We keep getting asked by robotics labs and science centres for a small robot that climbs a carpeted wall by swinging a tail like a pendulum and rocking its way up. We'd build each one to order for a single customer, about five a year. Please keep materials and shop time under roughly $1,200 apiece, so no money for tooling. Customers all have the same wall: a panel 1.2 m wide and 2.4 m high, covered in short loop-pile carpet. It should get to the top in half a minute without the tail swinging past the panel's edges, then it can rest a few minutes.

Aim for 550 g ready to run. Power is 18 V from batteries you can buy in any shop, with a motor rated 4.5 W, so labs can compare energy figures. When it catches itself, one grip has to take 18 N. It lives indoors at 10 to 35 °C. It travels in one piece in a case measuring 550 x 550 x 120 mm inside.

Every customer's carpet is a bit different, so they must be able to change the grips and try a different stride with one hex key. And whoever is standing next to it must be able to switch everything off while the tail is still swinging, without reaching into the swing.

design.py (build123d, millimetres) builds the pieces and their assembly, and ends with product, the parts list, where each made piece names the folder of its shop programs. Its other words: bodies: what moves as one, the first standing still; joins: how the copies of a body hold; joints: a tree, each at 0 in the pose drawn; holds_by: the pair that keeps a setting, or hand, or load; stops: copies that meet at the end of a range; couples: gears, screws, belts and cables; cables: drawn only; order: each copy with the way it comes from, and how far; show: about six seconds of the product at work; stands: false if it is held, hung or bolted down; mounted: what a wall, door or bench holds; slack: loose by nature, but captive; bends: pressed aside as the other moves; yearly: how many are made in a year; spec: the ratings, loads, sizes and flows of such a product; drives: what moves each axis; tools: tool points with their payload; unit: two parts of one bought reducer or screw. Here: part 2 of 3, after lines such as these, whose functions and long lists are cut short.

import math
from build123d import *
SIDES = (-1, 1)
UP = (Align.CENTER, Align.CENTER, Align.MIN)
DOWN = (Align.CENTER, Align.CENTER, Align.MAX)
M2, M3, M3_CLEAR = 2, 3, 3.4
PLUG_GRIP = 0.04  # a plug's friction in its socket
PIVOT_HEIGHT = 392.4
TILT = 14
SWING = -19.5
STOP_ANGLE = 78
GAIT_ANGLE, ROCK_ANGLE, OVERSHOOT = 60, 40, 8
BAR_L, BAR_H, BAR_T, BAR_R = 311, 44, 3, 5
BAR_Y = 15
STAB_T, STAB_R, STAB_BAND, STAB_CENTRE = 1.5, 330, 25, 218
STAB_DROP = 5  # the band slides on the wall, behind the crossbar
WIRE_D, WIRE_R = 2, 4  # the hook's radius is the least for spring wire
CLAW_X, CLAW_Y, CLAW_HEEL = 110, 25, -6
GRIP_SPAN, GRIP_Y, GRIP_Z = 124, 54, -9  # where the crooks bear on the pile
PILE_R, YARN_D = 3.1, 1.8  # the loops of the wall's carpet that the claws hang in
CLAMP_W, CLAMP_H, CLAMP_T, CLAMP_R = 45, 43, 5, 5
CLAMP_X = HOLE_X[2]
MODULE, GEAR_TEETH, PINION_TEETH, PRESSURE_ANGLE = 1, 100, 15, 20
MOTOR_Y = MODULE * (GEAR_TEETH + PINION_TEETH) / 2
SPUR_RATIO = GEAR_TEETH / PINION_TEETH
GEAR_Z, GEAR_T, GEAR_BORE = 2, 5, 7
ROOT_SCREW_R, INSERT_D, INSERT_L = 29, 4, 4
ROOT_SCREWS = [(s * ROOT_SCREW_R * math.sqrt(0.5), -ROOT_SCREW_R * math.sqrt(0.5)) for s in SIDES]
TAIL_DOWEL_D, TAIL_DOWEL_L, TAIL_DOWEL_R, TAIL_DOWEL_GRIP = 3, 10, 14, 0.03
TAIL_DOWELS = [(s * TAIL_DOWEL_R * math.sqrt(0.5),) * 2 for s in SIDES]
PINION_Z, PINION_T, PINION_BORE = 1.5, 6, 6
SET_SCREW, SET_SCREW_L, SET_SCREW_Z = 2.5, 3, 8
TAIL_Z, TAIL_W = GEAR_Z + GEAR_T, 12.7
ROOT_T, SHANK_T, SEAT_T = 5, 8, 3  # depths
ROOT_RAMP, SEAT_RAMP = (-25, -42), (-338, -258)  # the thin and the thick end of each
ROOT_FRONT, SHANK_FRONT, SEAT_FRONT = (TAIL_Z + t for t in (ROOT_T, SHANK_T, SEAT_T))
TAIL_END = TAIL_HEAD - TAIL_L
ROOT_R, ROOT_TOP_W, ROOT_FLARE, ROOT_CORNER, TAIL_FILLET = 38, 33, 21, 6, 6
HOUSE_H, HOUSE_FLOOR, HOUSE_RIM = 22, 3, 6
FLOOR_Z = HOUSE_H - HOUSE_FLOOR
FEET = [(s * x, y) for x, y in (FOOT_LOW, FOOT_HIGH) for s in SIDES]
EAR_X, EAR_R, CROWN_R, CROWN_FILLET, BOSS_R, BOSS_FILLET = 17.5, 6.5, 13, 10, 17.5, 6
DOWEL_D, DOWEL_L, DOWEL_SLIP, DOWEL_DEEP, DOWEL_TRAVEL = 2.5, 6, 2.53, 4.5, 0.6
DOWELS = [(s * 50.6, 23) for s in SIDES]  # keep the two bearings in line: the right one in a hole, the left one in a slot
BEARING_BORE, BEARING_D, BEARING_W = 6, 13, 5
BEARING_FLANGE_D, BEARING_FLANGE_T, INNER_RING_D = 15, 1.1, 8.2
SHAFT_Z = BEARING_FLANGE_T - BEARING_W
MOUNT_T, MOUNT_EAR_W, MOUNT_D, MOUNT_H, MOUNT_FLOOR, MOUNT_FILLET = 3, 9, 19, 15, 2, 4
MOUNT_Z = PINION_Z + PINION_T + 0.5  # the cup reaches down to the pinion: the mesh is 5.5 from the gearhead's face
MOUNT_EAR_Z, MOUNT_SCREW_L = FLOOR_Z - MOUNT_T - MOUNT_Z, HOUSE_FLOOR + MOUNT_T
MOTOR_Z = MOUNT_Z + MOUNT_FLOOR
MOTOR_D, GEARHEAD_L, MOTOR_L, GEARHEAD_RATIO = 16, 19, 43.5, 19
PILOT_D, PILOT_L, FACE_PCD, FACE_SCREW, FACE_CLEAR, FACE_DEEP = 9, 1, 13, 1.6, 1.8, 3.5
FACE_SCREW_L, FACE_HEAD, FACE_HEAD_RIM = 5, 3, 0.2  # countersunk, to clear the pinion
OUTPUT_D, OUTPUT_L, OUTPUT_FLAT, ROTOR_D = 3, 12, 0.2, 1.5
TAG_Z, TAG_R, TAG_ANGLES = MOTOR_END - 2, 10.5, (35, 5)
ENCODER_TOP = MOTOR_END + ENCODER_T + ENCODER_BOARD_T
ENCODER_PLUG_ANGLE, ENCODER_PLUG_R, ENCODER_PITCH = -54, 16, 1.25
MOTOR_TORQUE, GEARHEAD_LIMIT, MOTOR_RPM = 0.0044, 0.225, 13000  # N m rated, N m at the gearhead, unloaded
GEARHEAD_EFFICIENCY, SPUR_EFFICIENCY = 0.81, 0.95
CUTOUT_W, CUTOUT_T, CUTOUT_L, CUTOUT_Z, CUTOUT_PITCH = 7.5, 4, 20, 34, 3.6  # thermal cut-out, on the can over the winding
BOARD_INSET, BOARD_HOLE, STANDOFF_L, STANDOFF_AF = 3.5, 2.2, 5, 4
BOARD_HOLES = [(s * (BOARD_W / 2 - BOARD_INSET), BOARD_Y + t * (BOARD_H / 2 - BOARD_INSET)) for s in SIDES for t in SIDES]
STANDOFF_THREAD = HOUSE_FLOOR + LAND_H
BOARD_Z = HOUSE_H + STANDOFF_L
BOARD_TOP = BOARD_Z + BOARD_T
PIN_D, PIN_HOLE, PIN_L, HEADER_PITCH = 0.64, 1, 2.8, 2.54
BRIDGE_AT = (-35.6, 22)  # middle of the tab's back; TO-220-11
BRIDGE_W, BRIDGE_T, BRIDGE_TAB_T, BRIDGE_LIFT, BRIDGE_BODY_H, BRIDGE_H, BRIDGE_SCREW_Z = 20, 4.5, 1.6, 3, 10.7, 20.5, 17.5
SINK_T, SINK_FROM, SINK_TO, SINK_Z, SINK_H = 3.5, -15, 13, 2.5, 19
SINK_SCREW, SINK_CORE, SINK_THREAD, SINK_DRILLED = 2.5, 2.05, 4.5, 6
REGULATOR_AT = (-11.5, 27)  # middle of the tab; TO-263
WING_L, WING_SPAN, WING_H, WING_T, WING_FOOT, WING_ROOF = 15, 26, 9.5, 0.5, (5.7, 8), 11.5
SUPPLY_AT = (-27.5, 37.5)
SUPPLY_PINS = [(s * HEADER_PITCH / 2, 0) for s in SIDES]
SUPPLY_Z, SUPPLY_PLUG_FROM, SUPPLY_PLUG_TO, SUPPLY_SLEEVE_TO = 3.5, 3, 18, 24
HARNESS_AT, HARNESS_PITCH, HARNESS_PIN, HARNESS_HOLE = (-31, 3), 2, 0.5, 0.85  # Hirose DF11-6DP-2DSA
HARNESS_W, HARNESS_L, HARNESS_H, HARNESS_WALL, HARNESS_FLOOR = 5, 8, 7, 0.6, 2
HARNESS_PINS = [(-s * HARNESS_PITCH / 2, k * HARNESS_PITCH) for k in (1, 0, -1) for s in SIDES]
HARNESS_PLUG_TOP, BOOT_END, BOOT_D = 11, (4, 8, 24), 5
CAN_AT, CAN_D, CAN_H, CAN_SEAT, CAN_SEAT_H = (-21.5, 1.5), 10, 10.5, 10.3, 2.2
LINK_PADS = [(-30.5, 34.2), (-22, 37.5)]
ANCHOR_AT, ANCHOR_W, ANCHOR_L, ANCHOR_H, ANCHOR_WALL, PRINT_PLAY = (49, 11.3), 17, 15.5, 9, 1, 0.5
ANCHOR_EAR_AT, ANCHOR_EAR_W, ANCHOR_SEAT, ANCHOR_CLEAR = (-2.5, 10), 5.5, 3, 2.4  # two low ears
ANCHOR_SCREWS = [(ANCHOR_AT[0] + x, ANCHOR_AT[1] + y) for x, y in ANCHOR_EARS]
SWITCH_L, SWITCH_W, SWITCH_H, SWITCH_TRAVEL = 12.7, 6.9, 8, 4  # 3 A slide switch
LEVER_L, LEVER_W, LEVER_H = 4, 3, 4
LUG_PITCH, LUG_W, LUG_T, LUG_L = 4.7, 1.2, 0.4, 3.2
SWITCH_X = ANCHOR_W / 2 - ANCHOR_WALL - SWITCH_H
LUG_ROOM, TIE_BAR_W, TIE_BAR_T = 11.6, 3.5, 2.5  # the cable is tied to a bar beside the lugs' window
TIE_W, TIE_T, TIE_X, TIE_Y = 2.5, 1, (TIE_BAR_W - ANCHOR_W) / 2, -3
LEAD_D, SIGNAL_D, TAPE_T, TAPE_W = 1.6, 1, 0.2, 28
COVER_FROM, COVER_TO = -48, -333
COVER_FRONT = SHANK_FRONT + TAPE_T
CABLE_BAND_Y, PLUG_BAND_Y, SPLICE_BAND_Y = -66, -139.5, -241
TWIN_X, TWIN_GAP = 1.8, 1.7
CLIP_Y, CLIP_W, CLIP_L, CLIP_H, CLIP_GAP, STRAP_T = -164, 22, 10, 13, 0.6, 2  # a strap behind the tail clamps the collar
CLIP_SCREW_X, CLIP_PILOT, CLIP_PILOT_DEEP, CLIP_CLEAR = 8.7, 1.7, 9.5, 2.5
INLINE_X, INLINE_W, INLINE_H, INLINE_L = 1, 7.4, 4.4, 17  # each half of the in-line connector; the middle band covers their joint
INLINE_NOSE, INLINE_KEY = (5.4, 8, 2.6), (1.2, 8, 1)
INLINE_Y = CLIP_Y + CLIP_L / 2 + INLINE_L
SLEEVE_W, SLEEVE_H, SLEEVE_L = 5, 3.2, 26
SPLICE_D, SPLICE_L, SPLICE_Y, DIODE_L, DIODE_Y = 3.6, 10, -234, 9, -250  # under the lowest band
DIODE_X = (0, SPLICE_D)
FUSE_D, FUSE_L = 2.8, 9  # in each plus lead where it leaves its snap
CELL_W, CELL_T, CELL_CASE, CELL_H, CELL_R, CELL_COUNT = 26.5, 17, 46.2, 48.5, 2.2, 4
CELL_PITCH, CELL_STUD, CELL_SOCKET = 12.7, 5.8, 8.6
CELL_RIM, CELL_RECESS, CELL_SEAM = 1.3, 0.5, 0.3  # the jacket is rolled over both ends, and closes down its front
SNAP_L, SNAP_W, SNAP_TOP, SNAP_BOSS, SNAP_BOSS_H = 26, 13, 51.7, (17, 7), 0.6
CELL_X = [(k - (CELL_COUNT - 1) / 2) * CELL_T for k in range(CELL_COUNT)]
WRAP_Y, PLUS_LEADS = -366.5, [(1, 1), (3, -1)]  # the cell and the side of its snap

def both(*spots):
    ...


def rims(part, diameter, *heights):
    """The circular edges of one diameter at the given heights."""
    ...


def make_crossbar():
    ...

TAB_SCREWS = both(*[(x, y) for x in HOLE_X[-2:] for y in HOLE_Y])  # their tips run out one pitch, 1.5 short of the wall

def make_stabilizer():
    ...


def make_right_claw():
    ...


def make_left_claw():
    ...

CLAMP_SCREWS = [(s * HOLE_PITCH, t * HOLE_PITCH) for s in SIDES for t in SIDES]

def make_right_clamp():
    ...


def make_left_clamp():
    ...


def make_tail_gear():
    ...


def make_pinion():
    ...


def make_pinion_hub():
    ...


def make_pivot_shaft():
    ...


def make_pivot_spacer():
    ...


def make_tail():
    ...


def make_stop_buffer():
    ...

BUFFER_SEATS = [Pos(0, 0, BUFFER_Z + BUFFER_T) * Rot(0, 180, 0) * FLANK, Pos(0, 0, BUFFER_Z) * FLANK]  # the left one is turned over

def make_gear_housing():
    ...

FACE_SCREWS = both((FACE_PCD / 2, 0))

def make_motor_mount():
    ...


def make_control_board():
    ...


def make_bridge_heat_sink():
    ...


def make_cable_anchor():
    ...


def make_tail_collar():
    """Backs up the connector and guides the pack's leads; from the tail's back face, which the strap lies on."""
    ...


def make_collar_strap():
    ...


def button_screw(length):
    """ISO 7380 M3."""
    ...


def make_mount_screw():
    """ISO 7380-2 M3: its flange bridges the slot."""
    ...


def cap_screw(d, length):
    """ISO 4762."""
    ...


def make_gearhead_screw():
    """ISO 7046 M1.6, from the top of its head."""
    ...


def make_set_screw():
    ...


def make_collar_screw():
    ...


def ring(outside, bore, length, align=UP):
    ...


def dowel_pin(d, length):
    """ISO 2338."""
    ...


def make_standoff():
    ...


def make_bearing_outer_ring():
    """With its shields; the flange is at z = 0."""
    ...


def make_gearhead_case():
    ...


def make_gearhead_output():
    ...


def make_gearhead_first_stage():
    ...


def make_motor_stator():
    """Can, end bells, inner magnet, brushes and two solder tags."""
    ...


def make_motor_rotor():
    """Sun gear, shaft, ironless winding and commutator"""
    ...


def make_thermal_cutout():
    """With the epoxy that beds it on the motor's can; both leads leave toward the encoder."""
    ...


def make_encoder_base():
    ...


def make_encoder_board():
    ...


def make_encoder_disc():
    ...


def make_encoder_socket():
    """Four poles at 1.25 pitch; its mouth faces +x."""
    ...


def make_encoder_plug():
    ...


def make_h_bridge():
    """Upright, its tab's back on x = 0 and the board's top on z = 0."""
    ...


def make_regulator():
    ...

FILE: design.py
def make_regulator_heat_sink():
    """Tinned copper strip: a roof over the regulator, two soldered feet and two slotted wings."""
    near, far = WING_FOOT
    with BuildPart() as sink:
        with BuildSketch(Plane.YZ):
            Rectangle(WING_SPAN, WING_H, align=(Align.CENTER, Align.MIN))
            Rectangle(2 * near, WING_H - WING_T, align=(Align.CENTER, Align.MIN), mode=Mode.SUBTRACT)
            with Locations(both(((near + far) / 2, WING_T))):
                Rectangle(far - near - 2 * WING_T, WING_H, align=(Align.CENTER, Align.MIN), mode=Mode.SUBTRACT)
            with Locations(both((far + WING_SPAN / 2, 0))):
                Rectangle(WING_SPAN, WING_H - WING_T, align=(Align.CENTER, Align.MIN), mode=Mode.SUBTRACT)
        extrude(amount=WING_L / 2, both=True)
        with Locations([(s * (WING_ROOF + WING_L) / 2, 0, WING_T) for s in SIDES]):
            Box(WING_L, near + far, WING_H, align=UP, mode=Mode.SUBTRACT)
        with Locations((0, 0, WING_H)), GridLocations(2.6, far + WING_SPAN / 2 - 2, 5, 2):
            Box(1.1, 4.4, 3, align=DOWN, mode=Mode.SUBTRACT)
    return sink.part


def make_bulk_capacitor():
    """An aluminium can with a vent scored in its top."""
    with BuildPart() as can:
        with Locations((0, 0, CAN_SEAT_H)):
            Cylinder(CAN_D / 2, CAN_H - CAN_SEAT_H, align=UP)
        fillet(rims(can, CAN_D, CAN_H), 0.6)
        with Locations((0, 0, CAN_H)):
            for angle in (-45, 45):
                Box(CAN_D - 2.5, 0.3, 0.2, rotation=(0, 0, angle), align=DOWN, mode=Mode.SUBTRACT)
    return can.part


def make_capacitor_seat():
    with BuildPart() as seat:
        Box(CAN_SEAT, CAN_SEAT, CAN_SEAT_H, align=UP)
        chamfer(seat.edges().filter_by(Axis.Z).group_by(Axis.Y)[-1], 1.5)
    return seat.part


def make_supply_socket():
    """Two poles, right-angled, keyed by a rib; its mouth faces +y."""
    along = (Align.CENTER, Align.MIN, Align.CENTER)
    with BuildPart() as socket:
        with Locations((0, 1, SUPPLY_Z)):
            Box(5.6, 9, 2 * SUPPLY_Z - 2, align=along)
        with Locations((0, 1, 0)):
            Box(5.6, 3.5, 1, align=(Align.CENTER, Align.MIN, Align.MIN))
        with Locations((0, SUPPLY_PLUG_FROM, SUPPLY_Z)):
            Box(4.4, 7, 3, align=along, mode=Mode.SUBTRACT)
        with Locations((0, SUPPLY_PLUG_FROM, SUPPLY_Z + 2)):
            Box(1.2, 7, 1, align=along, mode=Mode.SUBTRACT)
        with Locations([(x, y, -PIN_L) for x, y in SUPPLY_PINS]):
            Box(PIN_D, PIN_D, PIN_L + SUPPLY_Z, align=UP)
        with Locations([(x, y, SUPPLY_Z) for x, y in SUPPLY_PINS]):
            Box(PIN_D, 1.5, PIN_D, align=along)
    return socket.part


def make_supply_plug():
    along = (Align.CENTER, Align.MIN, Align.CENTER)
    with BuildPart() as plug:
        with Locations((0, SUPPLY_PLUG_FROM, SUPPLY_Z)):
            Box(4.4 + PLUG_GRIP, 7, 3, align=along)
        with Locations((0, SUPPLY_PLUG_FROM, SUPPLY_Z + 2)):
            Box(1.2, 7, 1, align=along)
        with Locations((0, SUPPLY_PLUG_FROM + 7, SUPPLY_Z)):
            Box(6, SUPPLY_PLUG_TO - SUPPLY_PLUG_FROM - 7, 5, align=along)
    return plug.part


def make_supply_sleeve():
    with BuildPart() as sleeve:
        with BuildSketch(Plane.XZ.offset(-SUPPLY_PLUG_TO)):
            with Locations((0, SUPPLY_Z)):
                SlotOverall(4.6, 2.8)
                SlotCenterToCenter(TWIN_GAP, LEAD_D + 0.3, mode=Mode.SUBTRACT)
        extrude(amount=SUPPLY_PLUG_TO - SUPPLY_SLEEVE_TO)
    return sleeve.part


HARNESS_MOUTH = (HARNESS_W - 2 * HARNESS_WALL, HARNESS_L - 2 * HARNESS_WALL)


def make_harness_socket():
    """Two rows of three, shrouded and keyed."""
    with BuildPart() as socket:
        Box(HARNESS_W, HARNESS_L, HARNESS_H, align=UP)
        with Locations((0, 0, HARNESS_FLOOR)):
            Box(*HARNESS_MOUTH, HARNESS_H, align=UP, mode=Mode.SUBTRACT)
        with Locations((HARNESS_WALL - HARNESS_W / 2, 0, HARNESS_FLOOR)):
            Box(2 * HARNESS_WALL, HARNESS_PITCH, HARNESS_H, align=UP, mode=Mode.SUBTRACT)
        with Locations(HARNESS_PINS):
            Box(HARNESS_PIN, HARNESS_PIN, PIN_L, align=DOWN)
    return socket.part


def make_harness_plug():
    with BuildPart() as plug:
        with Locations((0, 0, HARNESS_FLOOR)):
            Box(HARNESS_MOUTH[0], HARNESS_MOUTH[1] + PLUG_GRIP, HARNESS_PLUG_TOP - HARNESS_FLOOR, align=UP)
        with Locations((HARNESS_WALL - HARNESS_W / 2, 0, HARNESS_FLOOR)):
            Box(2 * HARNESS_WALL, HARNESS_PITCH, HARNESS_H - HARNESS_FLOOR, align=UP)
    return plug.part


BOOT_WAY = Vector(0.35, 0.6, 0.72).normalized()


def make_harness_boot():
    with BuildPart() as boot:
        with BuildSketch(Plane.XY.offset(HARNESS_PLUG_TOP)):
            Ellipse(*(size / 2 for size in HARNESS_MOUTH))
        with BuildSketch(Plane(BOOT_END, x_dir=Vector(0, 1, 0).cross(BOOT_WAY), z_dir=BOOT_WAY)):
            Circle(BOOT_D / 2)
        loft()
    return boot.part


def make_cable_tie():
    """Round the anchor's bar and the cable on it, with its head underneath."""
    with BuildPart() as tie:
        with BuildSketch(Plane.XZ):
            with BuildSketch(mode=Mode.PRIVATE) as bundle:
                Rectangle(TIE_BAR_W, TIE_BAR_T + LEAD_D + 0.2, align=(Align.CENTER, Align.MIN))
            offset(bundle.sketch, TIE_T)
            add(bundle.sketch, mode=Mode.SUBTRACT)
        extrude(amount=TIE_W / 2, both=True)
        Box(4.5, 4.6, 4.5, align=DOWN)
    return tie.part


def tape_band(*section):
    """Two turns of tape round a section across the tail."""
    with BuildPart() as band:
        with BuildSketch(Plane.XZ):
            with BuildSketch(mode=Mode.PRIVATE) as bundle:
                Polygon(*section, align=None)
            offset(bundle.sketch, TAPE_T)
            add(bundle.sketch, mode=Mode.SUBTRACT)
        extrude(amount=TAPE_W / 2, both=True)
    return band.part


def tail_band(left, right, high):
    half, front = TAIL_W / 2 + TAPE_T, SHANK_T + TAPE_T
    return tape_band((-half, 0), (half, 0), (half, front), (right, front + high), (left, front + high), (-half, front))


def make_cable_tape():
    return tail_band(TWIN_X - TWIN_GAP, TWIN_X + TWIN_GAP, LEAD_D + 0.2)


def make_plug_tape():
    return tail_band(INLINE_X - INLINE_W / 2, INLINE_X + INLINE_W / 2, INLINE_H)


def make_splice_tape():
    return tail_band(-SPLICE_D, DIODE_X[1] + SPLICE_D / 2, SPLICE_D)


def make_pack_tape():
    half, back, front = CELL_COUNT * CELL_T / 2, SEAT_T, SEAT_T + CELL_W
    cut = CELL_R * (2 - math.sqrt(2))
    right = [(TAIL_W / 2 + TAIL_FILLET, 0), (half - cut, back), (half, back + cut), (half, front - cut), (half - cut, front)]
    return tape_band(*right, *[(-x, z) for x, z in right[::-1]])


def make_tail_cover():
    """One strip along the shank and down its ramp, folded round both sides."""
    thin, thick = SEAT_RAMP
    front = [(COVER_FROM, SHANK_T), (thick, SHANK_T), (COVER_TO, SHANK_T + (SEAT_T - SHANK_T) * (COVER_TO - thick) / (thin - thick))]
    with BuildPart() as cover:
        for over, mode in ((TAPE_T, Mode.ADD), (0, Mode.SUBTRACT)):
            with BuildSketch(Plane.YZ):
                Polygon((COVER_TO, 0), (COVER_FROM, 0), *[(y, z + over) for y, z in front], align=None)
            extrude(amount=TAIL_W / 2 + over, both=True, mode=mode)
    return cover.part


def inline_nose(grip=0):
    """The plug's nose and key, from the connector's joint."""
    (width, length, height), along = INLINE_NOSE, (Align.CENTER, Align.MAX, Align.CENTER)
    with BuildPart() as nose:
        Box(width + grip, length, height, align=along)
        with Locations((0, 0, height / 2)):
            Box(*INLINE_KEY, align=along)
    return nose.part


def make_tail_socket():
    mouth = inline_nose()
    with BuildPart() as socket:
        Box(INLINE_W, INLINE_L, INLINE_H, align=(Align.CENTER, Align.MAX, Align.CENTER))
        add(mouth, mode=Mode.SUBTRACT)
    return socket.part


def make_tail_plug():
    nose = inline_nose(PLUG_GRIP)
    with BuildPart() as plug:
        Box(INLINE_W, INLINE_L, INLINE_H, align=(Align.CENTER, Align.MIN, Align.CENTER))
        add(nose)
    return plug.part


def make_tail_plug_sleeve():
    with BuildPart() as sleeve:
        with BuildSketch(Plane.XZ.offset(-INLINE_L)):
            SlotOverall(SLEEVE_W, SLEEVE_H)
            SlotCenterToCenter(TWIN_GAP, LEAD_D + 0.3, mode=Mode.SUBTRACT)
        extrude(amount=-SLEEVE_L)
    return sleeve.part


def sleeved(d, length):
    """A splice, diode or fuse in its sleeve, along y."""
    with BuildPart() as part:
        Cylinder(d / 2, length, rotation=(90, 0, 0))
    return part.part


def make_switch_case():
    """It stands on z = 0 with its three lugs below."""
    with BuildPart() as case:
        Box(SWITCH_L, SWITCH_W, SWITCH_H, align=UP)
        with Locations((0, 0, SWITCH_H)):
            Box(LEVER_L + SWITCH_TRAVEL, LEVER_W + 0.1, 1, align=DOWN, mode=Mode.SUBTRACT)
        with GridLocations(LUG_PITCH, 0, 3, 1):
            Box(LUG_W, LUG_T, LUG_L, align=DOWN)
    return case.part


def make_switch_lever():
    """Switched on."""
    with BuildPart() as lever:
        with Locations((SWITCH_TRAVEL / 2, 0, SWITCH_H + LEVER_H)):
            Box(LEVER_L, LEVER_W, LEVER_H + 0.95, align=DOWN)
    return lever.part


def make_battery():
    with BuildPart() as battery:
        Box(CELL_W, CELL_T, CELL_CASE, align=UP)
        fillet(battery.edges().filter_by(Axis.Z), CELL_R)
        chamfer(battery.faces().sort_by(Axis.Z)[0].edges() + battery.faces().sort_by(Axis.Z)[-1].edges(), 0.5)
        with BuildSketch(Plane.XY, Plane.XY.offset(CELL_CASE)):
            RectangleRounded(CELL_W - 2 * CELL_RIM, CELL_T - 2 * CELL_RIM, CELL_R - CELL_RIM)
        extrude(amount=CELL_RECESS, both=True, mode=Mode.SUBTRACT)
        with Locations((CELL_W / 2, 0)):
            Box(CELL_SEAM, CELL_SEAM, CELL_CASE, align=UP, mode=Mode.SUBTRACT)
        with BuildSketch(Plane.XY.offset(CELL_CASE - CELL_RECESS)):
            with Locations((CELL_PITCH / 2, 0)):
                Circle(CELL_STUD / 2)  # plus
            with Locations((-CELL_PITCH / 2, 0)):
                RegularPolygon(CELL_SOCKET / 2, 6)  # minus
                Circle(CELL_STUD / 2, mode=Mode.SUBTRACT)
        extrude(amount=CELL_H - CELL_CASE + CELL_RECESS)
    return battery.part


def make_battery_snap():
    with BuildPart() as snap:
        with BuildSketch(Plane.XY.offset(CELL_H)):
            SlotOverall(SNAP_L, SNAP_W)
        extrude(amount=SNAP_TOP - CELL_H)
        fillet(snap.faces().sort_by(Axis.Z)[-1].edges(), 1.2)
        with BuildSketch(Plane.XY.offset(SNAP_TOP)):
            SlotOverall(*SNAP_BOSS)
        extrude(amount=SNAP_BOSS_H)
        fillet(snap.faces().sort_by(Axis.Z)[-1].edges(), 0.4)
        with BuildSketch(Plane.XY.offset(CELL_H)):
            with Locations((CELL_PITCH / 2, 0)):
                Circle(CELL_SOCKET / 2)
                Circle(CELL_STUD / 2, mode=Mode.SUBTRACT)
            with Locations((-CELL_PITCH / 2, 0)):
                Circle(CELL_STUD / 2)
        extrude(amount=CELL_CASE + 0.3 - CELL_H)
        with Locations((SNAP_L / 2, 0, (CELL_H + SNAP_TOP) / 2)):
            Box(3, 5, SNAP_TOP - CELL_H - 0.6, align=(Align.MAX, Align.CENTER, Align.CENTER))  # the leads leave here
    return snap.part


def make_carpet_loop():
    with BuildPart() as loop:
        Torus(PILE_R, YARN_D / 2, rotation=(90, 0, 0))
    return loop.part


# Places
BODY = Plane(origin=(0, 0, PIVOT_HEIGHT), x_dir=(1, 0, 0), z_dir=(0, -1, 0)).location * Rot(0, 0, TILT)
TAIL = BODY * Rot(0, 0, SWING)
MOTOR = BODY * Pos(0, MOTOR_Y, MOTOR_Z)
MESH_TURN = Rot(0, 0, -90 - 180 / PINION_TEETH - SWING * SPUR_RATIO)  # a pinion gap faces a gear tooth
PINION = BODY * Pos(0, MOTOR_Y, PINION_Z + PINION_T) * MESH_TURN * Rot(180, 0, 0)
BEARINGS = [BODY * Pos(0, 0, BEARING_FLANGE_T) * Rot(180, 0, 0), BODY * Pos(0, 0, FLOOR_Z - BEARING_FLANGE_T)]
BUFFERS = [BODY * seat for seat in BUFFER_SEATS]
BRIDGE, REGULATOR, CAN, SUPPLY, HARNESS = (BODY * Pos(*spot, BOARD_TOP) for spot in (BRIDGE_AT, REGULATOR_AT, CAN_AT, SUPPLY_AT, HARNESS_AT))
ENCODER_PLUG = MOTOR * Rot(0, 0, ENCODER_PLUG_ANGLE)
ANCHOR = BODY * Pos(*ANCHOR_AT, HOUSE_H)
SWITCH = ANCHOR * Plane((SWITCH_X, 0, SWITCH_W / 2), x_dir=(0, 1, 0), z_dir=(1, 0, 0)).location
INLINE = TAIL * Pos(INLINE_X, INLINE_Y, COVER_FRONT + INLINE_H / 2)
CELLS = [TAIL * Plane((x, TAIL_END, SEAT_FRONT + CELL_W / 2), x_dir=(0, 0, 1), z_dir=(0, 1, 0)).location for x in CELL_X]
GRIPS = {s: BODY * Pos(s * GRIP_SPAN / 2, GRIP_Y, GRIP_Z) for s in SIDES}
NEXT_GRIP = GRIPS[1] * Rot(0, 0, -ROCK_ANGLE) * Pos(-GRIP_SPAN, 0) * Rot(0, 0, ROCK_ANGLE - TILT)
CLAWS = {s: BODY * Pos(s * CLAW_X, CLAW_HEEL, WIRE_D / 2) for s in SIDES}
SNAP_Y, SNAP_Z, SNAP_LEAD_X, SNAP_BEND = TAIL_END + (CELL_H + SNAP_TOP) / 2, SEAT_FRONT + (CELL_W + SNAP_L) / 2, 1.2, 6
FUSES = [(CELL_X[cell] + side * SNAP_LEAD_X, SNAP_Y + SNAP_BEND + FUSE_L / 2, SNAP_Z + SNAP_BEND) for cell, side in PLUS_LEADS]
SPLICE_Z = COVER_FRONT + SPLICE_D / 2

if __name__ == "__main__":
    m3x5, m3x8, m3x10, m3x25 = (button_screw(length) for length in (5, 8, 10, 25))
    m16x5, m2x4, m2x8, m25x5 = make_gearhead_screw(), cap_screw(M2, 4), cap_screw(M2, 8), cap_screw(SINK_SCREW, 5)
    outer_ring, inner_ring = make_bearing_outer_ring(), ring(INNER_RING_D, BEARING_BORE, BEARING_W)
    mount_screw, insert = make_mount_screw(), ring(INSERT_D, M3, INSERT_L, DOWN)
    dowel, tail_dowel = dowel_pin(DOWEL_D, DOWEL_L), dowel_pin(TAIL_DOWEL_D, TAIL_DOWEL_L)
    buffer, standoff, collar_screw = make_stop_buffer(), make_standoff(), make_collar_screw()
    battery, snap, loop = make_battery(), make_battery_snap(), make_carpet_loop()
    splice, diode, fuse = sleeved(SPLICE_D, SPLICE_L), sleeved(SPLICE_D, DIODE_L), sleeved(FUSE_D, FUSE_L)
    assembly = Compound(children=[
        BODY * Pos(0, 0, -BAR_T) * make_crossbar(),  # Crossbar-1
        BODY * Pos(0, 0, -STAB_DROP) * make_stabilizer(),  # Stabilizer-1
        *[BODY * Pos(x, y, STAB_T) * m3x5 for x, y in TAB_SCREWS],  # Stabilizer screw
        CLAWS[-1] * make_left_claw(),  # Left claw-1
        CLAWS[1] * make_right_claw(),  # Right claw-1
        BODY * Pos(-CLAMP_X, BAR_Y) * make_left_clamp(),  # Left claw clamp-1
        BODY * Pos(CLAMP_X, BAR_Y) * make_right_clamp(),  # Right claw clamp-1
        *[BODY * Pos(s * CLAMP_X + x, BAR_Y + y, CLAMP_T) * m3x8 for s in SIDES for x, y in CLAMP_SCREWS],  # Clamp screw
        *[BODY * Pos(x, y, -BAR_T) * dowel for x, y in DOWELS],  # Dowel
        BODY * make_gear_housing(),  # Gear housing-1
        *[place * buffer for place in BUFFERS],  # Stop buffer
        *[BODY * Pos(x, y, HOUSE_H) * m3x25 for x, y in FEET],  # Housing screw
        *[place * outer_ring for place in BEARINGS],  # Bearing outer ring
        *[place * inner_ring for place in BEARINGS],  # Bearing inner ring
        BODY * Pos(0, MOTOR_Y, MOUNT_Z) * make_motor_mount(),  # Motor mount-1
        *[BODY * Pos(s * EAR_X, MOTOR_Y, HOUSE_H) * mount_screw for s in SIDES],  # Mount screw
        *[MOTOR * Pos(x, y, -MOUNT_FLOOR) * Rot(180, 0, 0) * m16x5 for x, y in FACE_SCREWS],  # Gearhead screw
        MOTOR * make_gearhead_case(),  # Gearhead case-1
        MOTOR * MESH_TURN * make_gearhead_output(),  # Gearhead output-1
        MOTOR * make_gearhead_first_stage(),  # Gearhead first stage-1
        MOTOR * make_motor_stator(),  # Motor stator-1
        MOTOR * make_motor_rotor(),  # Motor rotor-1
        MOTOR * make_thermal_cutout(),  # Thermal cut-out-1
        MOTOR * make_encoder_base(),  # Encoder base-1
        MOTOR * make_encoder_board(),  # Encoder board-1
        MOTOR * make_encoder_disc(),  # Encoder disc-1
        ENCODER_PLUG * make_encoder_socket(),  # Encoder socket-1
        ENCODER_PLUG * make_encoder_plug(),  # Encoder plug-1
        PINION * make_pinion(),  # Pinion-1
        PINION * make_pinion_hub(),  # Pinion hub-1
        PINION * Pos(OUTPUT_D / 2 - OUTPUT_FLAT + SET_SCREW_L, 0, SET_SCREW_Z) * Rot(0, 90, 0) * make_set_screw(),  # Set screw-1

        *[BODY * Pos(x, y, HOUSE_H) * standoff for x, y in BOARD_HOLES],  # Standoff
        BODY * Pos(0, 0, BOARD_Z) * make_control_board(),  # Control board-1
        *[BODY * Pos(x, y, BOARD_TOP) * m2x4 for x, y in BOARD_HOLES],  # Board screw
        BRIDGE * make_h_bridge(),  # H-bridge-1
        BRIDGE * Pos(0, 0, SINK_Z) * make_bridge_heat_sink(),  # Bridge heat sink-1
        BRIDGE * Pos(BRIDGE_TAB_T, 0, BRIDGE_SCREW_Z) * Rot(0, 90, 0) * m25x5,  # Heat sink screw-1
        REGULATOR * make_regulator(),  # Regulator-1
        REGULATOR * make_regulator_heat_sink(),  # Regulator heat sink-1
        CAN * make_bulk_capacitor(),  # Bulk capacitor-1
        CAN * make_capacitor_seat(),  # Capacitor seat-1
        SUPPLY * make_supply_socket(),  # Supply socket-1
        SUPPLY * make_supply_plug(),  # Supply plug-1
        SUPPLY * make_supply_sleeve(),  # Supply plug sleeve-1
        HARNESS * make_harness_socket(),  # Motor socket-1
        HARNESS * make_harness_plug(),  # Motor plug-1
        HARNESS * make_harness_boot(),  # Motor plug boot-1
        ANCHOR * make_cable_anchor(),  # Cable anchor-1
        *[BODY * Pos(x, y, HOUSE_H + ANCHOR_SEAT) * m2x8 for x, y in ANCHOR_SCREWS],  # Anchor screw
        ANCHOR * Pos(TIE_X, TIE_Y, ANCHOR_H - TIE_BAR_T) * make_cable_tie(),  # Cable tie-1
        SWITCH * make_switch_case(),  # Main switch-1
        SWITCH * make_switch_lever(),  # Switch lever-1
        TAIL * Pos(0, 0, SHAFT_Z) * make_pivot_shaft(),  # Pivot shaft-1
        TAIL * Pos(0, 0, GEAR_Z) * make_tail_gear(),  # Tail gear-1
        *[TAIL * Pos(x, y, TAIL_Z) * insert for x, y in ROOT_SCREWS],  # Gear insert
        TAIL * Pos(0, 0, TAIL_Z) * make_tail(),  # Tail-1
        *[TAIL * Pos(x, y, GEAR_Z) * tail_dowel for x, y in TAIL_DOWELS],  # Tail dowel
        *[TAIL * Pos(x, y, ROOT_FRONT) * m3x10 for x, y in ROOT_SCREWS],  # Tail screw
        TAIL * Pos(0, 0, ROOT_FRONT) * make_pivot_spacer(),  # Pivot spacer-1
        TAIL * Pos(0, 0, TAIL_Z) * make_tail_cover(),  # Tail cover-1
        TAIL * Pos(0, CABLE_BAND_Y, TAIL_Z) * make_cable_tape(),  # Cable tape-1
        TAIL * Pos(0, PLUG_BAND_Y, TAIL_Z) * make_plug_tape(),  # Plug tape-1
        TAIL * Pos(0, SPLICE_BAND_Y, TAIL_Z) * make_splice_tape(),  # Splice tape-1
        INLINE * make_tail_socket(),  # Tail socket-1
        INLINE * make_tail_plug(),  # Tail plug-1
        INLINE * make_tail_plug_sleeve(),  # Tail plug sleeve-1
        *[TAIL * Pos(s * SPLICE_D / 2, SPLICE_Y, SPLICE_Z) * splice for s in SIDES],  # Splice
        *[TAIL * Pos(x, DIODE_Y, SPLICE_Z) * diode for x in DIODE_X],  # Diode
        *[TAIL * Pos(*spot) * fuse for spot in FUSES],  # Fuse
        TAIL * Pos(0, CLIP_Y, TAIL_Z) * make_tail_collar(),  # Tail collar-1
        TAIL * Pos(0, CLIP_Y, TAIL_Z - STRAP_T) * make_collar_strap(),  # Collar strap-1
        *[TAIL * Pos(s * CLIP_SCREW_X, CLIP_Y, TAIL_Z - STRAP_T) * Rot(180, 0, 0) * collar_screw for s in SIDES],  # Collar screw
        *[place * battery for place in CELLS],  # Battery
        *[place * snap for place in CELLS],  # Battery snap
        TAIL * Pos(0, WRAP_Y, TAIL_Z) * make_pack_tape(),  # Pack tape-1
        *[place * loop for place in (*GRIPS.values(), NEXT_GRIP)],  # Carpet loop
    ])


def point(place, *spot):
    return [round(c, 3) for c in (place * Pos(*spot)).position]


def way(place, *along):
    return [round(c, 5) for c in ((place * Pos(*along)).position - place.position).normalized()]


def copies(name, count):
    return [f"{name}-{k + 1}" for k in range(count)]


def made(folder, material, finish, **more):
    return {"folder": folder, "material": material, "finish": finish, **more}


def bought(name, material, finish, grams, **more):
    return {"bought": name, "material": material, "finish": finish, "grams": grams, **more}


def black(name):
    return {"bought": name, "finish": "blackened steel"}


def thread(male, d, pitch, start, end):
    return {"male": male, "d": d, "pitch": pitch, "from": list(start), "to": list(end)}


def lead(d, finish, *runs):
    """A cable through runs of (body, place, points); a point is x, y, z, with its direction after it where that is fixed."""
    spots = [(body, Vector(point(place, *p[:3])), way(place, *p[3:]) if p[3:] else None) for body, place, points in runs for p in points]
    through = []
    for k, (body, at, fixed) in enumerate(spots):
        before, after = spots[max(k - 1, 0)][1], spots[min(k + 1, len(spots) - 1)][1]
        chords = [c.normalized() for c in (at - before, after - at) if c.length]
        through.append([body, [round(c, 3) for c in at], fixed or [round(c, 5) for c in sum(chords, Vector()).normalized()]])
    return {"d": d, "finish": finish, "through": through}


def beside(points, by):
    """A run moved to its right, as seen from the front: one core of a flat cable."""
    out = []
    for k, p in enumerate(points):
        before, after = points[max(k - 1, 0)], points[min(k + 1, len(points) - 1)]
        heading = Vector(*p[3:5]) if p[3:] else Vector(after[0] - before[0], after[1] - before[1])
        heading = heading.normalized()
        out.append((p[0] + by * heading.Y, p[1] - by * heading.X, *p[2:]))
    return out


NORTH, SOUTH = (0, 1, 0), (0, -1, 0)
LIE_Z, ROOT_LIE_Z = (z + LEAD_D / 2 + 0.1 for z in (COVER_FRONT, ROOT_FRONT))
INLINE_Z = COVER_FRONT + INLINE_H / 2
TIE_AT = (ANCHOR_AT[0] + TIE_X, ANCHOR_AT[1] + TIE_Y, HOUSE_H + ANCHOR_H + LEAD_D / 2 + 0.1)
SUPPLY_END = (SUPPLY_AT[0], SUPPLY_AT[1] + SUPPLY_PLUG_TO, BOARD_TOP + SUPPLY_Z)
LUG_Z = (SWITCH_W + LUG_T) / 2
TO_SWITCH = [(SWITCH_X - LUG_L, LUG_PITCH - 2.5, ANCHOR_H - 0.5), (SWITCH_X - LUG_L + 0.3, LUG_PITCH, LUG_Z, 0, 0, -1)]
FROM_SWITCH = [(SWITCH_X - 1.2, 0, LUG_Z, 0, 0, 1), (SWITCH_X - 1.2, 1.5, ANCHOR_H + 0.5), (SWITCH_X - 2.5, ANCHOR_L / 2, ANCHOR_H + 3)]

# The supply cable's two cores: up the tail, a loose turn round the pivot's spacer as slack, to the anchor, and round the board and the motor to the plug
TWIN_ON_TAIL = [*[(INLINE_X, INLINE_Y + INLINE_L + y, INLINE_Z, *NORTH) for y in (0, SLEEVE_L + 0.5)], (0.3, -89, LIE_Z + 0.4),
                *[(TWIN_X, CABLE_BAND_Y + s * (TAPE_W / 2 + 0.5), LIE_Z, *NORTH) for s in SIDES],
                (4, ROOT_RAMP[1], LIE_Z), (8, ROOT_RAMP[0], ROOT_LIE_Z + 0.3), (11, -12, ROOT_LIE_Z), (12, 0, ROOT_LIE_Z + 0.3, *NORTH)]
TWIN_TO_TIE = [(-12, 0, 16, *SOUTH), (-9.5, -14, 16.8), (6.5, -22, 19.5), (22.5, -21, 24), (35, -12.5, 29), (TIE_AT[0] - 1.5, -1, TIE_AT[2]),
               *[(TIE_AT[0], TIE_AT[1] + s * TIE_W, TIE_AT[2], *NORTH) for s in SIDES]]
TWIN_TO_BOARD = [(43, 26, 32.3), (38.5, 39.5, 32), (31, 53, 31), (21.5, 64, 30), (11, 73, 30), (2, 85, 31), (-10, 91.5, 32), (-23, 87, 32), (-28.3, 74, 32),
                 (SUPPLY_END[0], SUPPLY_AT[1] + SUPPLY_SLEEVE_TO + 1, SUPPLY_END[2], *SOUTH), (*SUPPLY_END, *SOUTH)]


def from_snap(cell, side):
    """A lead leaves the snap's front end and bends upward."""
    x = CELL_X[cell] + side * SNAP_LEAD_X
    return [(x, SNAP_Y, SNAP_Z, 0, 0, 1), (x, SNAP_Y + SNAP_BEND, SNAP_Z + SNAP_BEND, *NORTH)]


def to_snap(cell, side):
    return [(*p[:3], *(-c for c in p[3:])) for p in from_snap(cell, side)[::-1]]


def from_fuse(k):
    x, y, z = FUSES[k]
    return (x, y + FUSE_L / 2, z, *NORTH)


def to_diode(k):
    return [(DIODE_X[k], y, SPLICE_Z, *NORTH) for y in (SPLICE_BAND_Y - TAPE_W / 2 - 3, DIODE_Y - DIODE_L / 2)]


def diode_to_splice(k):
    return [(DIODE_X[k], DIODE_Y + DIODE_L / 2, SPLICE_Z, *NORTH), ((SPLICE_D + SIDES[k] * LEAD_D) / 2, SPLICE_Y - SPLICE_L / 2, SPLICE_Z, *NORTH)]


def to_minus_splice(layer):
    past, z = -(SPLICE_D + LEAD_D) / 2 - 0.1, SPLICE_Z + layer * LEAD_D / 2
    return [(past, SPLICE_BAND_Y - TAPE_W / 2 - 1, z, *NORTH), (past, DIODE_Y + DIODE_L / 2, z, *NORTH), (-SPLICE_D / 2, SPLICE_Y - SPLICE_L / 2, z, *NORTH)]


def splice_to_socket(side):
    return [*[(side * SPLICE_D / 2, y, SPLICE_Z, *NORTH) for y in (SPLICE_Y + SPLICE_L / 2, SPLICE_BAND_Y + TAPE_W / 2 + 1)],
            *beside([(0, -205, LIE_Z), (INLINE_X, -182, LIE_Z + 0.2), *[(INLINE_X, CLIP_Y + s * CLIP_L / 2, INLINE_Z, *NORTH) for s in SIDES]], side * TWIN_GAP / 2)]


def in_boot(k):
    """Where wire k of the six enters the motor plug's boot."""
    mouth = Plane(Vector(*HARNESS_AT, BOARD_TOP) + Vector(BOOT_END), z_dir=BOOT_WAY, x_dir=Vector(0, 1, 0).cross(BOOT_WAY))
    return (*mouth.from_local_coords((1.2 * math.cos(k * math.pi / 3), 1.2 * math.sin(k * math.pi / 3), 0)), *-BOOT_WAY)


def radial(angle, r, across, z):
    """A point on the motor, heading outward."""
    out = Vector(1, 0).rotate(Axis.Z, angle)
    return (*(Vector(0, MOTOR_Y, MOTOR_Z + z) + out * r + Vector(-out.Y, out.X) * across), *out)


ENCODER_RUN = [(12, 37, 77), (9.5, 28.5, 71.5), (2, 21, 67), (-7, 18.3, 63.5), (-15.5, 18.3, 61.5), (-22, 16.5, 58.5)]
MOTOR_RUN = [(18.2, 50, 71.5), (15.5, 41, 71.5), (8.5, 33, 69.5), (-1.5, 27.7, 66), (-12.5, 22.5, 63), (-21.5, 18.5, 59.5)]
# The green motor wire goes over the motor to the thermal cut-out, and from there straight to the plug
CUTOUT_X, CUTOUT_END = -(MOTOR_D + CUTOUT_T) / 2, MOTOR_Z + CUTOUT_Z + CUTOUT_L
TO_CUTOUT = [(12, 69.5, 69.8), (1.5, 72.5, 68.5), (-9.5, 67, 67.5), (CUTOUT_X, MOTOR_Y + CUTOUT_PITCH / 2, CUTOUT_END, 0, 0, -1)]
FROM_CUTOUT = [(CUTOUT_X, MOTOR_Y - CUTOUT_PITCH / 2, CUTOUT_END, 0, 0, 1), (-13, 49, 67), (-17.5, 35, 63.5), (-22.5, 22.5, 58.5)]

# One rail from the pack: two pairs of 9 V blocks in series, the pairs in parallel, 18 V, 0.6 A running and 1.2 A with the motor at its limit of 1.1 A.
#   Plus: snaps 2 and 4, each through its own 1 A fuse and Schottky diode, so that neither pair charges the other; splice, tail connector, main switch, supply plug pole 1.
#   Minus: snaps 1 and 3, splice, tail connector, supply plug pole 2.
#   The diodes let no braking energy back into the pack. A clamp diode under the board, SMCJ20A across the supply socket, takes it and holds the rail under 25 V; the converter bears 30.
#   It takes up to 0.65 J at 5.4 W in a stop from top speed, and 0.1 W in the mean of the gait
#   The stop is the main switch, on the body beside the pivot and out of the swing: pushed down, it cuts motor and logic.
#   The supply cable is two loose, fine-stranded silicone cores, 22 AWG. It is made up on the bench with its switch and both plugs, and laid round the spacer before the housing goes on.
#   The board's serial, programming and spare sockets are for the bench, and have no cable on a climb. No two have the same series and pole count.
# 5 V, 0.15 A at most from the linear regulator, which burns 0.4 W. A diode, 22 uF and a small step-down converter give it 7.5 V, down to 8.5 V at the pack
#   Controller at 10 MIPS 55 mA, clock 45, encoder 20, lamps 9, regulator and serial driver 8. 3.3 V, 1 mA from a second regulator: accelerometer.
# Motor: 3 A H-bridge, 1.1 A resettable fuse, motor plug poles 1 and 2, green and white wires, 26 AWG. The controller reads the bridge's current and holds the gearhead under its limit.
#   It keeps the tail off the buffers, and opens the bridge when the tail falls 60 degrees a second behind its set speed, as it does on a buffer after a wrong zero.
#   It shuts the bridge off after 0.5 s of stall, and rests the motor when its running mean of the current squared passes the rating.
#   If the controller hangs, its watchdog resets it, and a pull-down on the PWM line takes the drive off the motor.
#   The resettable fuse is a backstop for the motor's plug and wires: it holds the gait on a warm board, and trips by 2 A.
#   The green wire runs through a thermal cut-out on the motor's can, which opens at 60 C without the controller.
# Encoder: motor plug poles 3 to 6; orange 5 V, brown ground, blue and yellow to the quadrature inputs. There is no brake or fan.
cables = [
    lead(LEAD_D, "black plastic", ("tail", TAIL, [*from_snap(0, -1), (-26.5, -302, 41.5, *NORTH), (-20, -294, 41, 1, 0, 0), (-12, -303, 41), (-10.5, -320, 42), *to_snap(1, -1)])),
    lead(LEAD_D, "black plastic", ("tail", TAIL, [*from_snap(2, 1), (8.5, -309, 43, *NORTH), (15, -301, 43, 1, 0, 0), (23, -309, 43), (27, -322, 43), *to_snap(3, 1)])),
    lead(LEAD_D, "black plastic", ("tail", TAIL, [*from_snap(0, 1), (-21, -322, 39), (-12, -300, 28), (-5, -276, 18.5), *to_minus_splice(-1)])),
    lead(LEAD_D, "black plastic", ("tail", TAIL, [from_fuse(0), (-2, -314, 37), (5, -295, 25), (1.5, -273, 17.5), *to_diode(0)])),
    lead(LEAD_D, "black plastic", ("tail", TAIL, [*from_snap(2, -1), (6.5, -318, 39), (6.5, -294, 29), (-0.5, -272, 20.5), *to_minus_splice(1)])),
    lead(LEAD_D, "black plastic", ("tail", TAIL, [from_fuse(1), (21, -314, 37), (14.5, -297, 27), (6, -272, 18.5), *to_diode(1)])),
    *[lead(LEAD_D, "black plastic", ("tail", TAIL, run)) for k in range(2) for run in (from_snap(*PLUS_LEADS[k]), diode_to_splice(k))],
    *[lead(LEAD_D, "grey plastic", ("tail", TAIL, splice_to_socket(s))) for s in SIDES],
    lead(LEAD_D, "grey plastic", ("tail", TAIL, beside(TWIN_ON_TAIL, TWIN_GAP / 2)), ("body", BODY, beside(TWIN_TO_TIE, TWIN_GAP / 2)), ("body", ANCHOR, TO_SWITCH)),
    lead(LEAD_D, "grey plastic", ("body", ANCHOR, FROM_SWITCH), ("body", BODY, beside(TWIN_TO_BOARD, TWIN_GAP / 2))),
    lead(LEAD_D, "grey plastic", ("tail", TAIL, beside(TWIN_ON_TAIL, -TWIN_GAP / 2)), ("body", BODY, beside(TWIN_TO_TIE + TWIN_TO_BOARD, -TWIN_GAP / 2))),
    lead(1.2, "red plastic", ("body", BODY, [(*LINK_PADS[0], BOARD_TOP, 0, 0, 1), (*(sum(c) / 2 for c in zip(*LINK_PADS)), BOARD_TOP + 4.6), (*LINK_PADS[1], BOARD_TOP, 0, 0, -1)])),
    *[lead(SIGNAL_D, finish, ("body", BODY, [radial(ENCODER_PLUG_ANGLE, ENCODER_PLUG_R, (1.5 - k) * ENCODER_PITCH, ENCODER_TOP + 1.7), *beside(ENCODER_RUN, (k - 1.5) * SIGNAL_D), in_boot(5 - k)]))
      for k, finish in enumerate(("#1e3fa0 plastic", "#e07a1e plastic", "#e6c832 plastic", "#6b3f22 plastic"))],
    *[lead(SIGNAL_D, "#2aa08c plastic", ("body", BODY, run)) for run in ([radial(TAG_ANGLES[0], TAG_R, 0, TAG_Z), *TO_CUTOUT], [*FROM_CUTOUT, in_boot(1)])],
    lead(SIGNAL_D, "white plastic", ("body", BODY, [radial(TAG_ANGLES[1], TAG_R, 0, TAG_Z), *beside([(17.5, 58, 70.5), *MOTOR_RUN], -0.8), in_boot(0)])),
]

GEARMOTOR = "coreless DC motor 16 mm, 18 V 4.5 W, with planetary gearbox 19:1, ball-bearing output for 60 N at 5 mm, and 100-line optical encoder"
BEARING, SLIDE_SWITCH = "flanged ball bearing F686ZZ, 6 x 13 x 5", "slide switch SPDT 3 A, 12.7 x 6.9, 4 mm travel, lever 4"
SUPPLY_PLUG, MOTOR_PLUG = "crimp plug 2 poles 2.54 mm 3 A, keyed, with shrink sleeve", "crimp plug Hirose DF11-6DS-2C, 2 x 3 poles 2 mm 2 A, keyed, with shrink boot"
TAIL_PLUG = "in-line crimp plug 2 poles 2.5 mm 3 A, keyed, with shrink sleeve"
ELECTROLYTIC = "electrolytic capacitor 220 uF 35 V, surface mount, 10 x 10.5"
TAPE, BLUE, FROSTED = "adhesive masking tape, blue", "#1763d6 plastic", "#c4c6d6 plastic"
GEARMOTOR_PARTS = [f"{name}-1" for name in ("Gearhead case", "Gearhead output", "Gearhead first stage", "Motor stator", "Motor rotor", "Encoder base", "Encoder board", "Encoder disc", "Encoder socket")]
FRONT, BACK = way(BODY, 0, 0, 1), way(BODY, 0, 0, -1)
ALL_RATIO = SPUR_RATIO * GEARHEAD_RATIO
PEAK_TORQUE, CLAW_LOAD = round(GEARHEAD_LIMIT * SPUR_RATIO * SPUR_EFFICIENCY, 2), 18  # one claw catches three times the weight


def put(names, side=None, travel=20, **more):
    return {"put": [names] if isinstance(names, str) else names, **({"from": side, "travel": travel} if side else {}), **more}


def spindle(name, body):
    return {"name": name, "type": "hinge", "on": "body", "moves": body, "at": point(MOTOR, 0, 0, 0), "axis": FRONT}


BODY_COPIES = [
    *(f"{name}-1" for name in ("Crossbar", "Stabilizer", "Left claw", "Right claw", "Left claw clamp", "Right claw clamp", "Gear housing", "Motor mount", "Gearhead case", "Motor stator", "Thermal cut-out",
                               "Encoder base", "Encoder board", "Encoder socket", "Encoder plug", "Control board", "H-bridge", "Bridge heat sink", "Heat sink screw", "Regulator", "Regulator heat sink",
                               "Bulk capacitor", "Capacitor seat", "Supply socket", "Supply plug", "Supply plug sleeve", "Motor socket", "Motor plug", "Motor plug boot", "Cable anchor", "Cable tie", "Main switch")),
    *(c for name in ("Dowel", "Stop buffer", "Bearing outer ring", "Mount screw", "Gearhead screw", "Anchor screw") for c in copies(name, 2)),
    *(c for name in ("Housing screw", "Standoff", "Board screw") for c in copies(name, 4)),
    *copies("Stabilizer screw", 8), *copies("Clamp screw", 8),
]

product = {
    "name": "Pendulum-tail wall-climbing robot",
    "yearly": 5,
    "pieces": {
        "Crossbar": made("crossbar", "aluminium 6061-T6", "#8f9398 aluminium"),
        "Stabilizer": made("stabilizer", "aluminium 7075-T6", "aluminium"),
        "Left claw": made("left_claw", "spring steel", "steel"),
        "Right claw": made("right_claw", "spring steel", "steel"),
        "Left claw clamp": made("left_clamp", "PC", "frosted clear"),
        "Right claw clamp": made("right_clamp", "PC", "frosted clear"),
        "Gear housing": made("gear_housing", "phenolic laminate", "#3c4824 plastic"),  # cotton-cloth plate, PF CC 201
        "Stop buffer": made("stop_buffer", "foam", "#d8c890 foam"),  # microcellular polyurethane sheet
        "Motor mount": made("motor_mount", "aluminium 6061-T6", "aluminium"),
        "Pinion": made("pinion", "acetal (POM)", "white plastic"),
        "Pinion hub": made("pinion_hub", "brass C360", "brass"),
        "Tail gear": made("tail_gear", "acetal (POM)", "#dcdee0 plastic"),
        "Pivot shaft": made("pivot_shaft", "stainless steel 303", "stainless steel"),
        "Pivot spacer": made("pivot_spacer", "aluminium 6061-T6", "aluminium"),
        "Tail": made("tail", "PC", FROSTED),
        "Control board": made("control_board", "FR4", "#1c5a3c plastic"),
        "Bridge heat sink": made("bridge_heat_sink", "aluminium 6061-T6", "#1a1b1e anodised"),
        "Cable anchor": made("cable_anchor", "PA12", "black plastic"),
        "Tail collar": made("tail_collar", "PA12", "black plastic"),
        "Collar strap": made("collar_strap", "PA12", "black plastic"),
        "Gearhead case": bought(GEARMOTOR, "steel", "steel", 15, threads=[thread(False, FACE_SCREW, 0.35, (x, y, 0), (x, y, FACE_DEEP)) for x, y in FACE_SCREWS]),
        "Gearhead output": bought(GEARMOTOR, "steel", "steel", 4),
        "Gearhead first stage": bought(GEARMOTOR, "steel", "steel", 3),
        "Motor stator": bought(GEARMOTOR, "steel", "blackened steel", 34),
        "Motor rotor": bought(GEARMOTOR, "copper", "copper", 6),
        "Thermal cut-out": bought("bimetal thermal cut-out, normally closed, opens at 60 C, 5 A, 20 x 7.5 x 4, with two leads", "steel", "steel", 2),
        "Encoder base": bought(GEARMOTOR, "PC", "#b4b8b8 plastic", 2.5),
        "Encoder board": bought(GEARMOTOR, "FR4", "#14503a plastic", 1),
        "Encoder disc": bought(GEARMOTOR, "aluminium", "white", 0.6),
        "Encoder socket": bought(GEARMOTOR, "PA6", "#e8e2d0 plastic", 0.2),
        "Encoder plug": bought("crimp plug 4 poles 1.25 mm, keyed", "PA6", "#e8e2d0 plastic", 0.1),
        "Bearing outer ring": bought(BEARING, "bearing steel 100Cr6", "steel", 2.2),
        "Bearing inner ring": bought(BEARING, "bearing steel 100Cr6", "steel", 0.9),
        "H-bridge": bought("H-bridge LMD18200, 55 V 3 A, TO-220-11", "epoxy and copper", "black plastic", 5.5),
        "Regulator": bought("linear regulator L7805, 5 V 1 A, TO-263", "epoxy and copper", "black plastic", 1.4),
        "Regulator heat sink": bought("surface-mount heat sink for TO-263, 15 x 26 x 9.5", "copper", "#eceef0 tin", 2.5),
        "Bulk capacitor": bought(ELECTROLYTIC, "aluminium", "#e4e4e8 aluminium", 1.1),
        "Capacitor seat": bought(ELECTROLYTIC, "PPS", "black plastic", 0.3),
        "Supply socket": bought("board socket 2 poles 2.54 mm 3 A, right angle, keyed", "PA6", "#8a2a2a plastic", 0.4),
        "Supply plug": bought(SUPPLY_PLUG, "PA6", "white plastic", 0.4),
        "Supply plug sleeve": bought(SUPPLY_PLUG, "polyolefin", "black plastic", 0.1),
        "Motor socket": bought("board socket Hirose DF11-6DP-2DSA, 2 x 3 poles 2 mm 2 A, keyed", "PA6", "black plastic", 0.3),
        "Motor plug": bought(MOTOR_PLUG, "PA6", "black plastic", 0.4),
        "Motor plug boot": bought(MOTOR_PLUG, "polyolefin", "#2346b4 plastic", 0.3),
        "Main switch": bought(SLIDE_SWITCH, "steel", "blackened steel", 1.54),
        "Switch lever": bought(SLIDE_SWITCH, "acetal (POM)", "black plastic", 0.3),
        "Tail socket": bought("in-line crimp socket 2 poles 2.5 mm 3 A, keyed", "PA6", "black plastic", 0.6),
        "Tail plug": bought(TAIL_PLUG, "PA6", "black plastic", 0.6),
        "Tail plug sleeve": bought(TAIL_PLUG, "polyolefin", "black plastic", 0.2),
        "Fuse": bought("axial fuse 1 A 125 V, fast, 2.4 x 7, in shrink sleeve", "polyolefin", "black plastic", 0.3),
        "Diode": bought("Schottky diode SB240, 2 A 40 V, in shrink sleeve", "polyolefin", "black plastic", 0.4),
        "Splice": bought("insulated crimp splice, 22 AWG", "copper and PVC", "black plastic", 0.3),
        "Battery": bought("9 V battery 6LR61 alkaline, 0.55 Ah", "steel case with cells", "#222326 paint", 46),
        "Battery snap": bought("9 V battery snap clip with two leads", "PVC and nickel-plated brass", "black plastic", 2.4),
        "Tail cover": bought(TAPE + ", 28 wide, lengthwise", "paper", "#2a80e0 plastic", 0.9),
        "Cable tape": bought(TAPE + ", 28 wide", "paper", BLUE, 0.15),
        "Plug tape": bought(TAPE + ", 28 wide, over the connector", "paper", BLUE, 0.15),
        "Splice tape": bought(TAPE + ", 28 wide, over the splices", "paper", BLUE, 0.15),
        "Pack tape": bought(TAPE + ", 28 wide, round the pack", "paper", BLUE, 0.8),
        "Cable tie": bought("nylon tie, 2.5 wide, drawn round a flat bundle", "PA6", "black plastic", 0.2),
        "Standoff": bought("male-female hexagon standoff M2 x 5 + 4, 4 across flats, brass", "brass", "brass", 0.58,
                           threads=[thread(True, M2, 0.4, (0, 0, 0), (0, 0, -STANDOFF_THREAD)), thread(False, M2, 0.4, (0, 0, STANDOFF_L), (0, 0, 1.5))]),
        "Stabilizer screw": black("ISO7380 M3x5"),
        "Mount screw": bought("flanged button head screw M3 x 6 to ISO 7380-2", "steel", "blackened steel", 0.6, threads=[thread(True, M3, 0.5, (0, 0, 0), (0, 0, -MOUNT_SCREW_L))]),
        "Clamp screw": black("ISO7380 M3x8"),
        "Tail screw": black("ISO7380 M3x10"),
        "Housing screw": black("ISO7380 M3x25"),
        "Gearhead screw": bought("countersunk cross-head screw M1.6 x 5 to ISO 7046", "steel", "blackened steel", 0.08,
                                 threads=[thread(True, FACE_SCREW, 0.35, (0, 0, -1), (0, 0, -FACE_SCREW_L))]),
        "Board screw": black("ISO4762 M2x4"),
        "Anchor screw": black("ISO4762 M2x8"),
        "Heat sink screw": {"bought": "ISO4762 M2.5x5"},
        "Set screw": black("ISO4026 M2.5x3"),
        "Collar screw": black("TAPPING 2.2x9.5"),
        "Gear insert": {"bought": "INSERT M3x4"},
        "Dowel": {"bought": "ISO2338 2.5x6"},
        "Tail dowel": {"bought": "ISO2338 3x10"},
        "Carpet loop": bought("one loop of the wall's short-pile carpet", "fabric", "#b9ad8c fabric", 0.02, prop=True),
    },
    "bodies": {
        "wall": ["Carpet loop-1", "Carpet loop-3"],
        "right hold": ["Carpet loop-2"],
        "body": BODY_COPIES,
        "tail": [*(f"{name}-1" for name in ("Pivot shaft", "Tail gear", "Tail", "Pivot spacer", "Tail cover", "Cable tape", "Plug tape", "Splice tape", "Pack tape", "Tail socket", "Tail plug", "Tail plug sleeve",
                                            "Tail collar", "Collar strap")),
                 *(c for name in ("Bearing inner ring", "Gear insert", "Tail dowel", "Tail screw", "Splice", "Diode", "Fuse", "Collar screw") for c in copies(name, 2)), *copies("Battery", 4), *copies("Battery snap", 4)],
        "pinion": ["Pinion-1", "Pinion hub-1", "Set screw-1", "Gearhead output-1"],
        "first stage": ["Gearhead first stage-1"],
        "rotor": ["Motor rotor-1", "Encoder disc-1"],
        "lever": ["Switch lever-1"],
    },
    "joins": [
        ["Bearing outer ring-1", "Crossbar-1", "press"], ["Bearing outer ring-2", "Gear housing-1", "press"],
        ["Bearing inner ring-1", "Pivot shaft-1", "press"],
        ["Tail gear-1", "Pivot shaft-1", "press"],  # carries no torque, and is shut in between collar and spacer
        *[[c, "Tail gear-1", "press"] for c in copies("Gear insert", 2)],  # knurled, and set in hot
        *[[c, "Crossbar-1", "press"] for c in copies("Dowel", 2)],
        *[[c, "Tail gear-1", "press"] for c in copies("Tail dowel", 2)],  # m6 in the tail's H7 holes, without play
        *[[c, "Gear housing-1", "glue"] for c in copies("Stop buffer", 2)],  # the pocket takes the load
        ["Pinion-1", "Pinion hub-1", "press"],
        ["Thermal cut-out-1", "Motor stator-1", "glue"],  # heat-conducting epoxy
        *[[f"{side} claw-1", f"{side} claw clamp-1", "glue"] for side in ("Left", "Right")],  # the L of the shank takes the load; the epoxy takes up its play
        *[[f"{c}-1", "Control board-1", "solder"] for c in ("H-bridge", "Regulator", "Regulator heat sink", "Capacitor seat", "Supply socket", "Motor socket")],
        *[[f"{c} plug-1", f"{c} socket-1", "press"] for c in ("Supply", "Motor", "Encoder", "Tail")],  # held by their spring contacts and pulled off by hand
        ["Cable tie-1", "Cable anchor-1", "tie"],
        *[[c, "Tail-1", "glue"] for c in ("Tail cover-1", "Cable tape-1", "Plug tape-1", "Splice tape-1", "Pack tape-1")],
        *[[c, "Pack tape-1", "glue"] for c in copies("Battery", 4)],  # only the tape's own adhesive: it is cut and wound anew to change the cells
        *[[c, "Splice tape-1", "glue"] for c in copies("Splice", 2) + copies("Diode", 2)],
        ["Tail socket-1", "Plug tape-1", "glue"],
        *[[a, b, "press"] for a, b in zip(copies("Battery snap", 4), copies("Battery", 4))],  # spring sockets snap over the studs
    ],
    "joints": [
        # The body turns about whichever claw bears, and the other slips out of its loop and slides up the pile. Every loop keeps its place on the wall; the right one twists with its claw
        {"name": "right claw", "type": "hinge", "on": "wall", "moves": "right hold", "at": point(GRIPS[1], 0, 0, 0), "axis": FRONT, "slack": True, "holds_by": "load"},
        {"name": "left claw", "type": "hinge", "on": "right hold", "moves": "body", "at": point(GRIPS[-1], 0, 0, 0), "axis": FRONT, "slack": True, "holds_by": "load"},
        {"name": "tail", "type": "hinge", "on": "body", "moves": "tail", "at": point(BODY, 0, 0, TAIL_Z), "axis": FRONT, "range": [-STOP_ANGLE - SWING, STOP_ANGLE - SWING]},
        spindle("pinion", "pinion"), spindle("first stage", "first stage"), spindle("rotor", "rotor"),
        {"name": "main switch", "type": "slide", "on": "body", "moves": "lever", "at": point(SWITCH, 0, 0, SWITCH_H), "axis": way(SWITCH, -1, 0, 0), "range": [0, SWITCH_TRAVEL], "holds_by": ["Switch lever-1", "Main switch-1"]},
    ],
    "stops": [
        *[{"joint": "tail", "at": s * STOP_ANGLE - SWING, "between": ["Cable tape-1", "Gear housing-1"]} for s in SIDES],
        *[{"joint": "main switch", "at": at, "between": ["Switch lever-1", "Main switch-1"]} for at in (0, SWITCH_TRAVEL)],
    ],
    "couples": [
        {"follows": "pinion", "drive": "tail", "ratio": -SPUR_RATIO, "between": ["Pinion-1", "Tail gear-1"]},
        {"follows": "first stage", "drive": "pinion", "ratio": math.sqrt(GEARHEAD_RATIO), "between": ["Gearhead first stage-1", "Gearhead output-1"], "unit": True},
        {"follows": "rotor", "drive": "first stage", "ratio": math.sqrt(GEARHEAD_RATIO), "between": ["Motor rotor-1", "Gearhead first stage-1"], "unit": True},
    ],

    # The gait asks 0.8 N m at its peak and up to 0.6 in the mean: over the motor's steady rating. That is short-time duty: a 2.4 m wall takes 15 to 30 s, by the rock, and the winding bears it for minutes
    "drives": [{"joint": "tail", "by": ["Motor stator-1", "Motor rotor-1"], "rated": round(MOTOR_TORQUE * ALL_RATIO * GEARHEAD_EFFICIENCY * SPUR_EFFICIENCY, 2),
                "peak": PEAK_TORQUE, "speed": round(6 * MOTOR_RPM / ALL_RATIO), "brake": False}],
    "tools": [{"on": "Tail-1", "at": point(TAIL, 0, TAIL_END + CELL_CASE / 2, SEAT_FRONT), "payload_kg": 0}],
    "cables": cables,
    "order": [
        put("Crossbar-1"),
        put(["Bearing outer ring-1", "Bearing inner ring-1"], FRONT),
        put(copies("Dowel", 2), FRONT),
        put("Stabilizer-1", FRONT),
        put(copies("Stabilizer screw", 8), FRONT),
        *[step for side in ("Left", "Right") for step in (
            {"group": f"{side} gripper", "steps": [put(f"{side} claw clamp-1"), put(f"{side} claw-1", BACK)]}, put(f"@{side} gripper", FRONT, 25))],
        put(copies("Clamp screw", 8), FRONT),
        {"group": "tail", "steps": [
            put("Tail gear-1"), put(copies("Gear insert", 2), FRONT), put(copies("Tail dowel", 2), BACK), put("Pivot shaft-1", BACK, 30),
            put("Tail-1", FRONT), put(copies("Tail screw", 2), FRONT), put("Tail cover-1", FRONT)]},
        put("@tail", FRONT, 30),
        put("Pivot spacer-1", FRONT),
        # The mount is pushed against the lower end of its slot while its screws are tightened; they stay in reach for easing the mesh
        {"group": "drive", "steps": [
            put("Gear housing-1"), put(["Bearing outer ring-2", "Bearing inner ring-2"], BACK, 25), put("Motor mount-1", BACK, 25), put(copies("Mount screw", 2), FRONT),
            put(copies("Stop buffer", 2), BACK),
            put(GEARMOTOR_PARTS, FRONT, 30), put(copies("Gearhead screw", 2), BACK),
            put("Thermal cut-out-1", way(BODY, -1, 0, 0)),
            {"group": "pinion", "steps": [put("Pinion hub-1"), put("Pinion-1", FRONT)]}, put("@pinion", BACK), put("Set screw-1", way(PINION, 1, 0, 0), 8)]},
        put("@drive", FRONT, 30),
        put(copies("Housing screw", 4), FRONT, 30),
        put(copies("Standoff", 4), FRONT),
        {"group": "switch", "steps": [put("Cable anchor-1"), put(["Main switch-1", "Switch lever-1"], BACK, 10)]},
        put("@switch", FRONT), put(copies("Anchor screw", 2), FRONT),
        put("Cable tie-1", in_place="tied"),
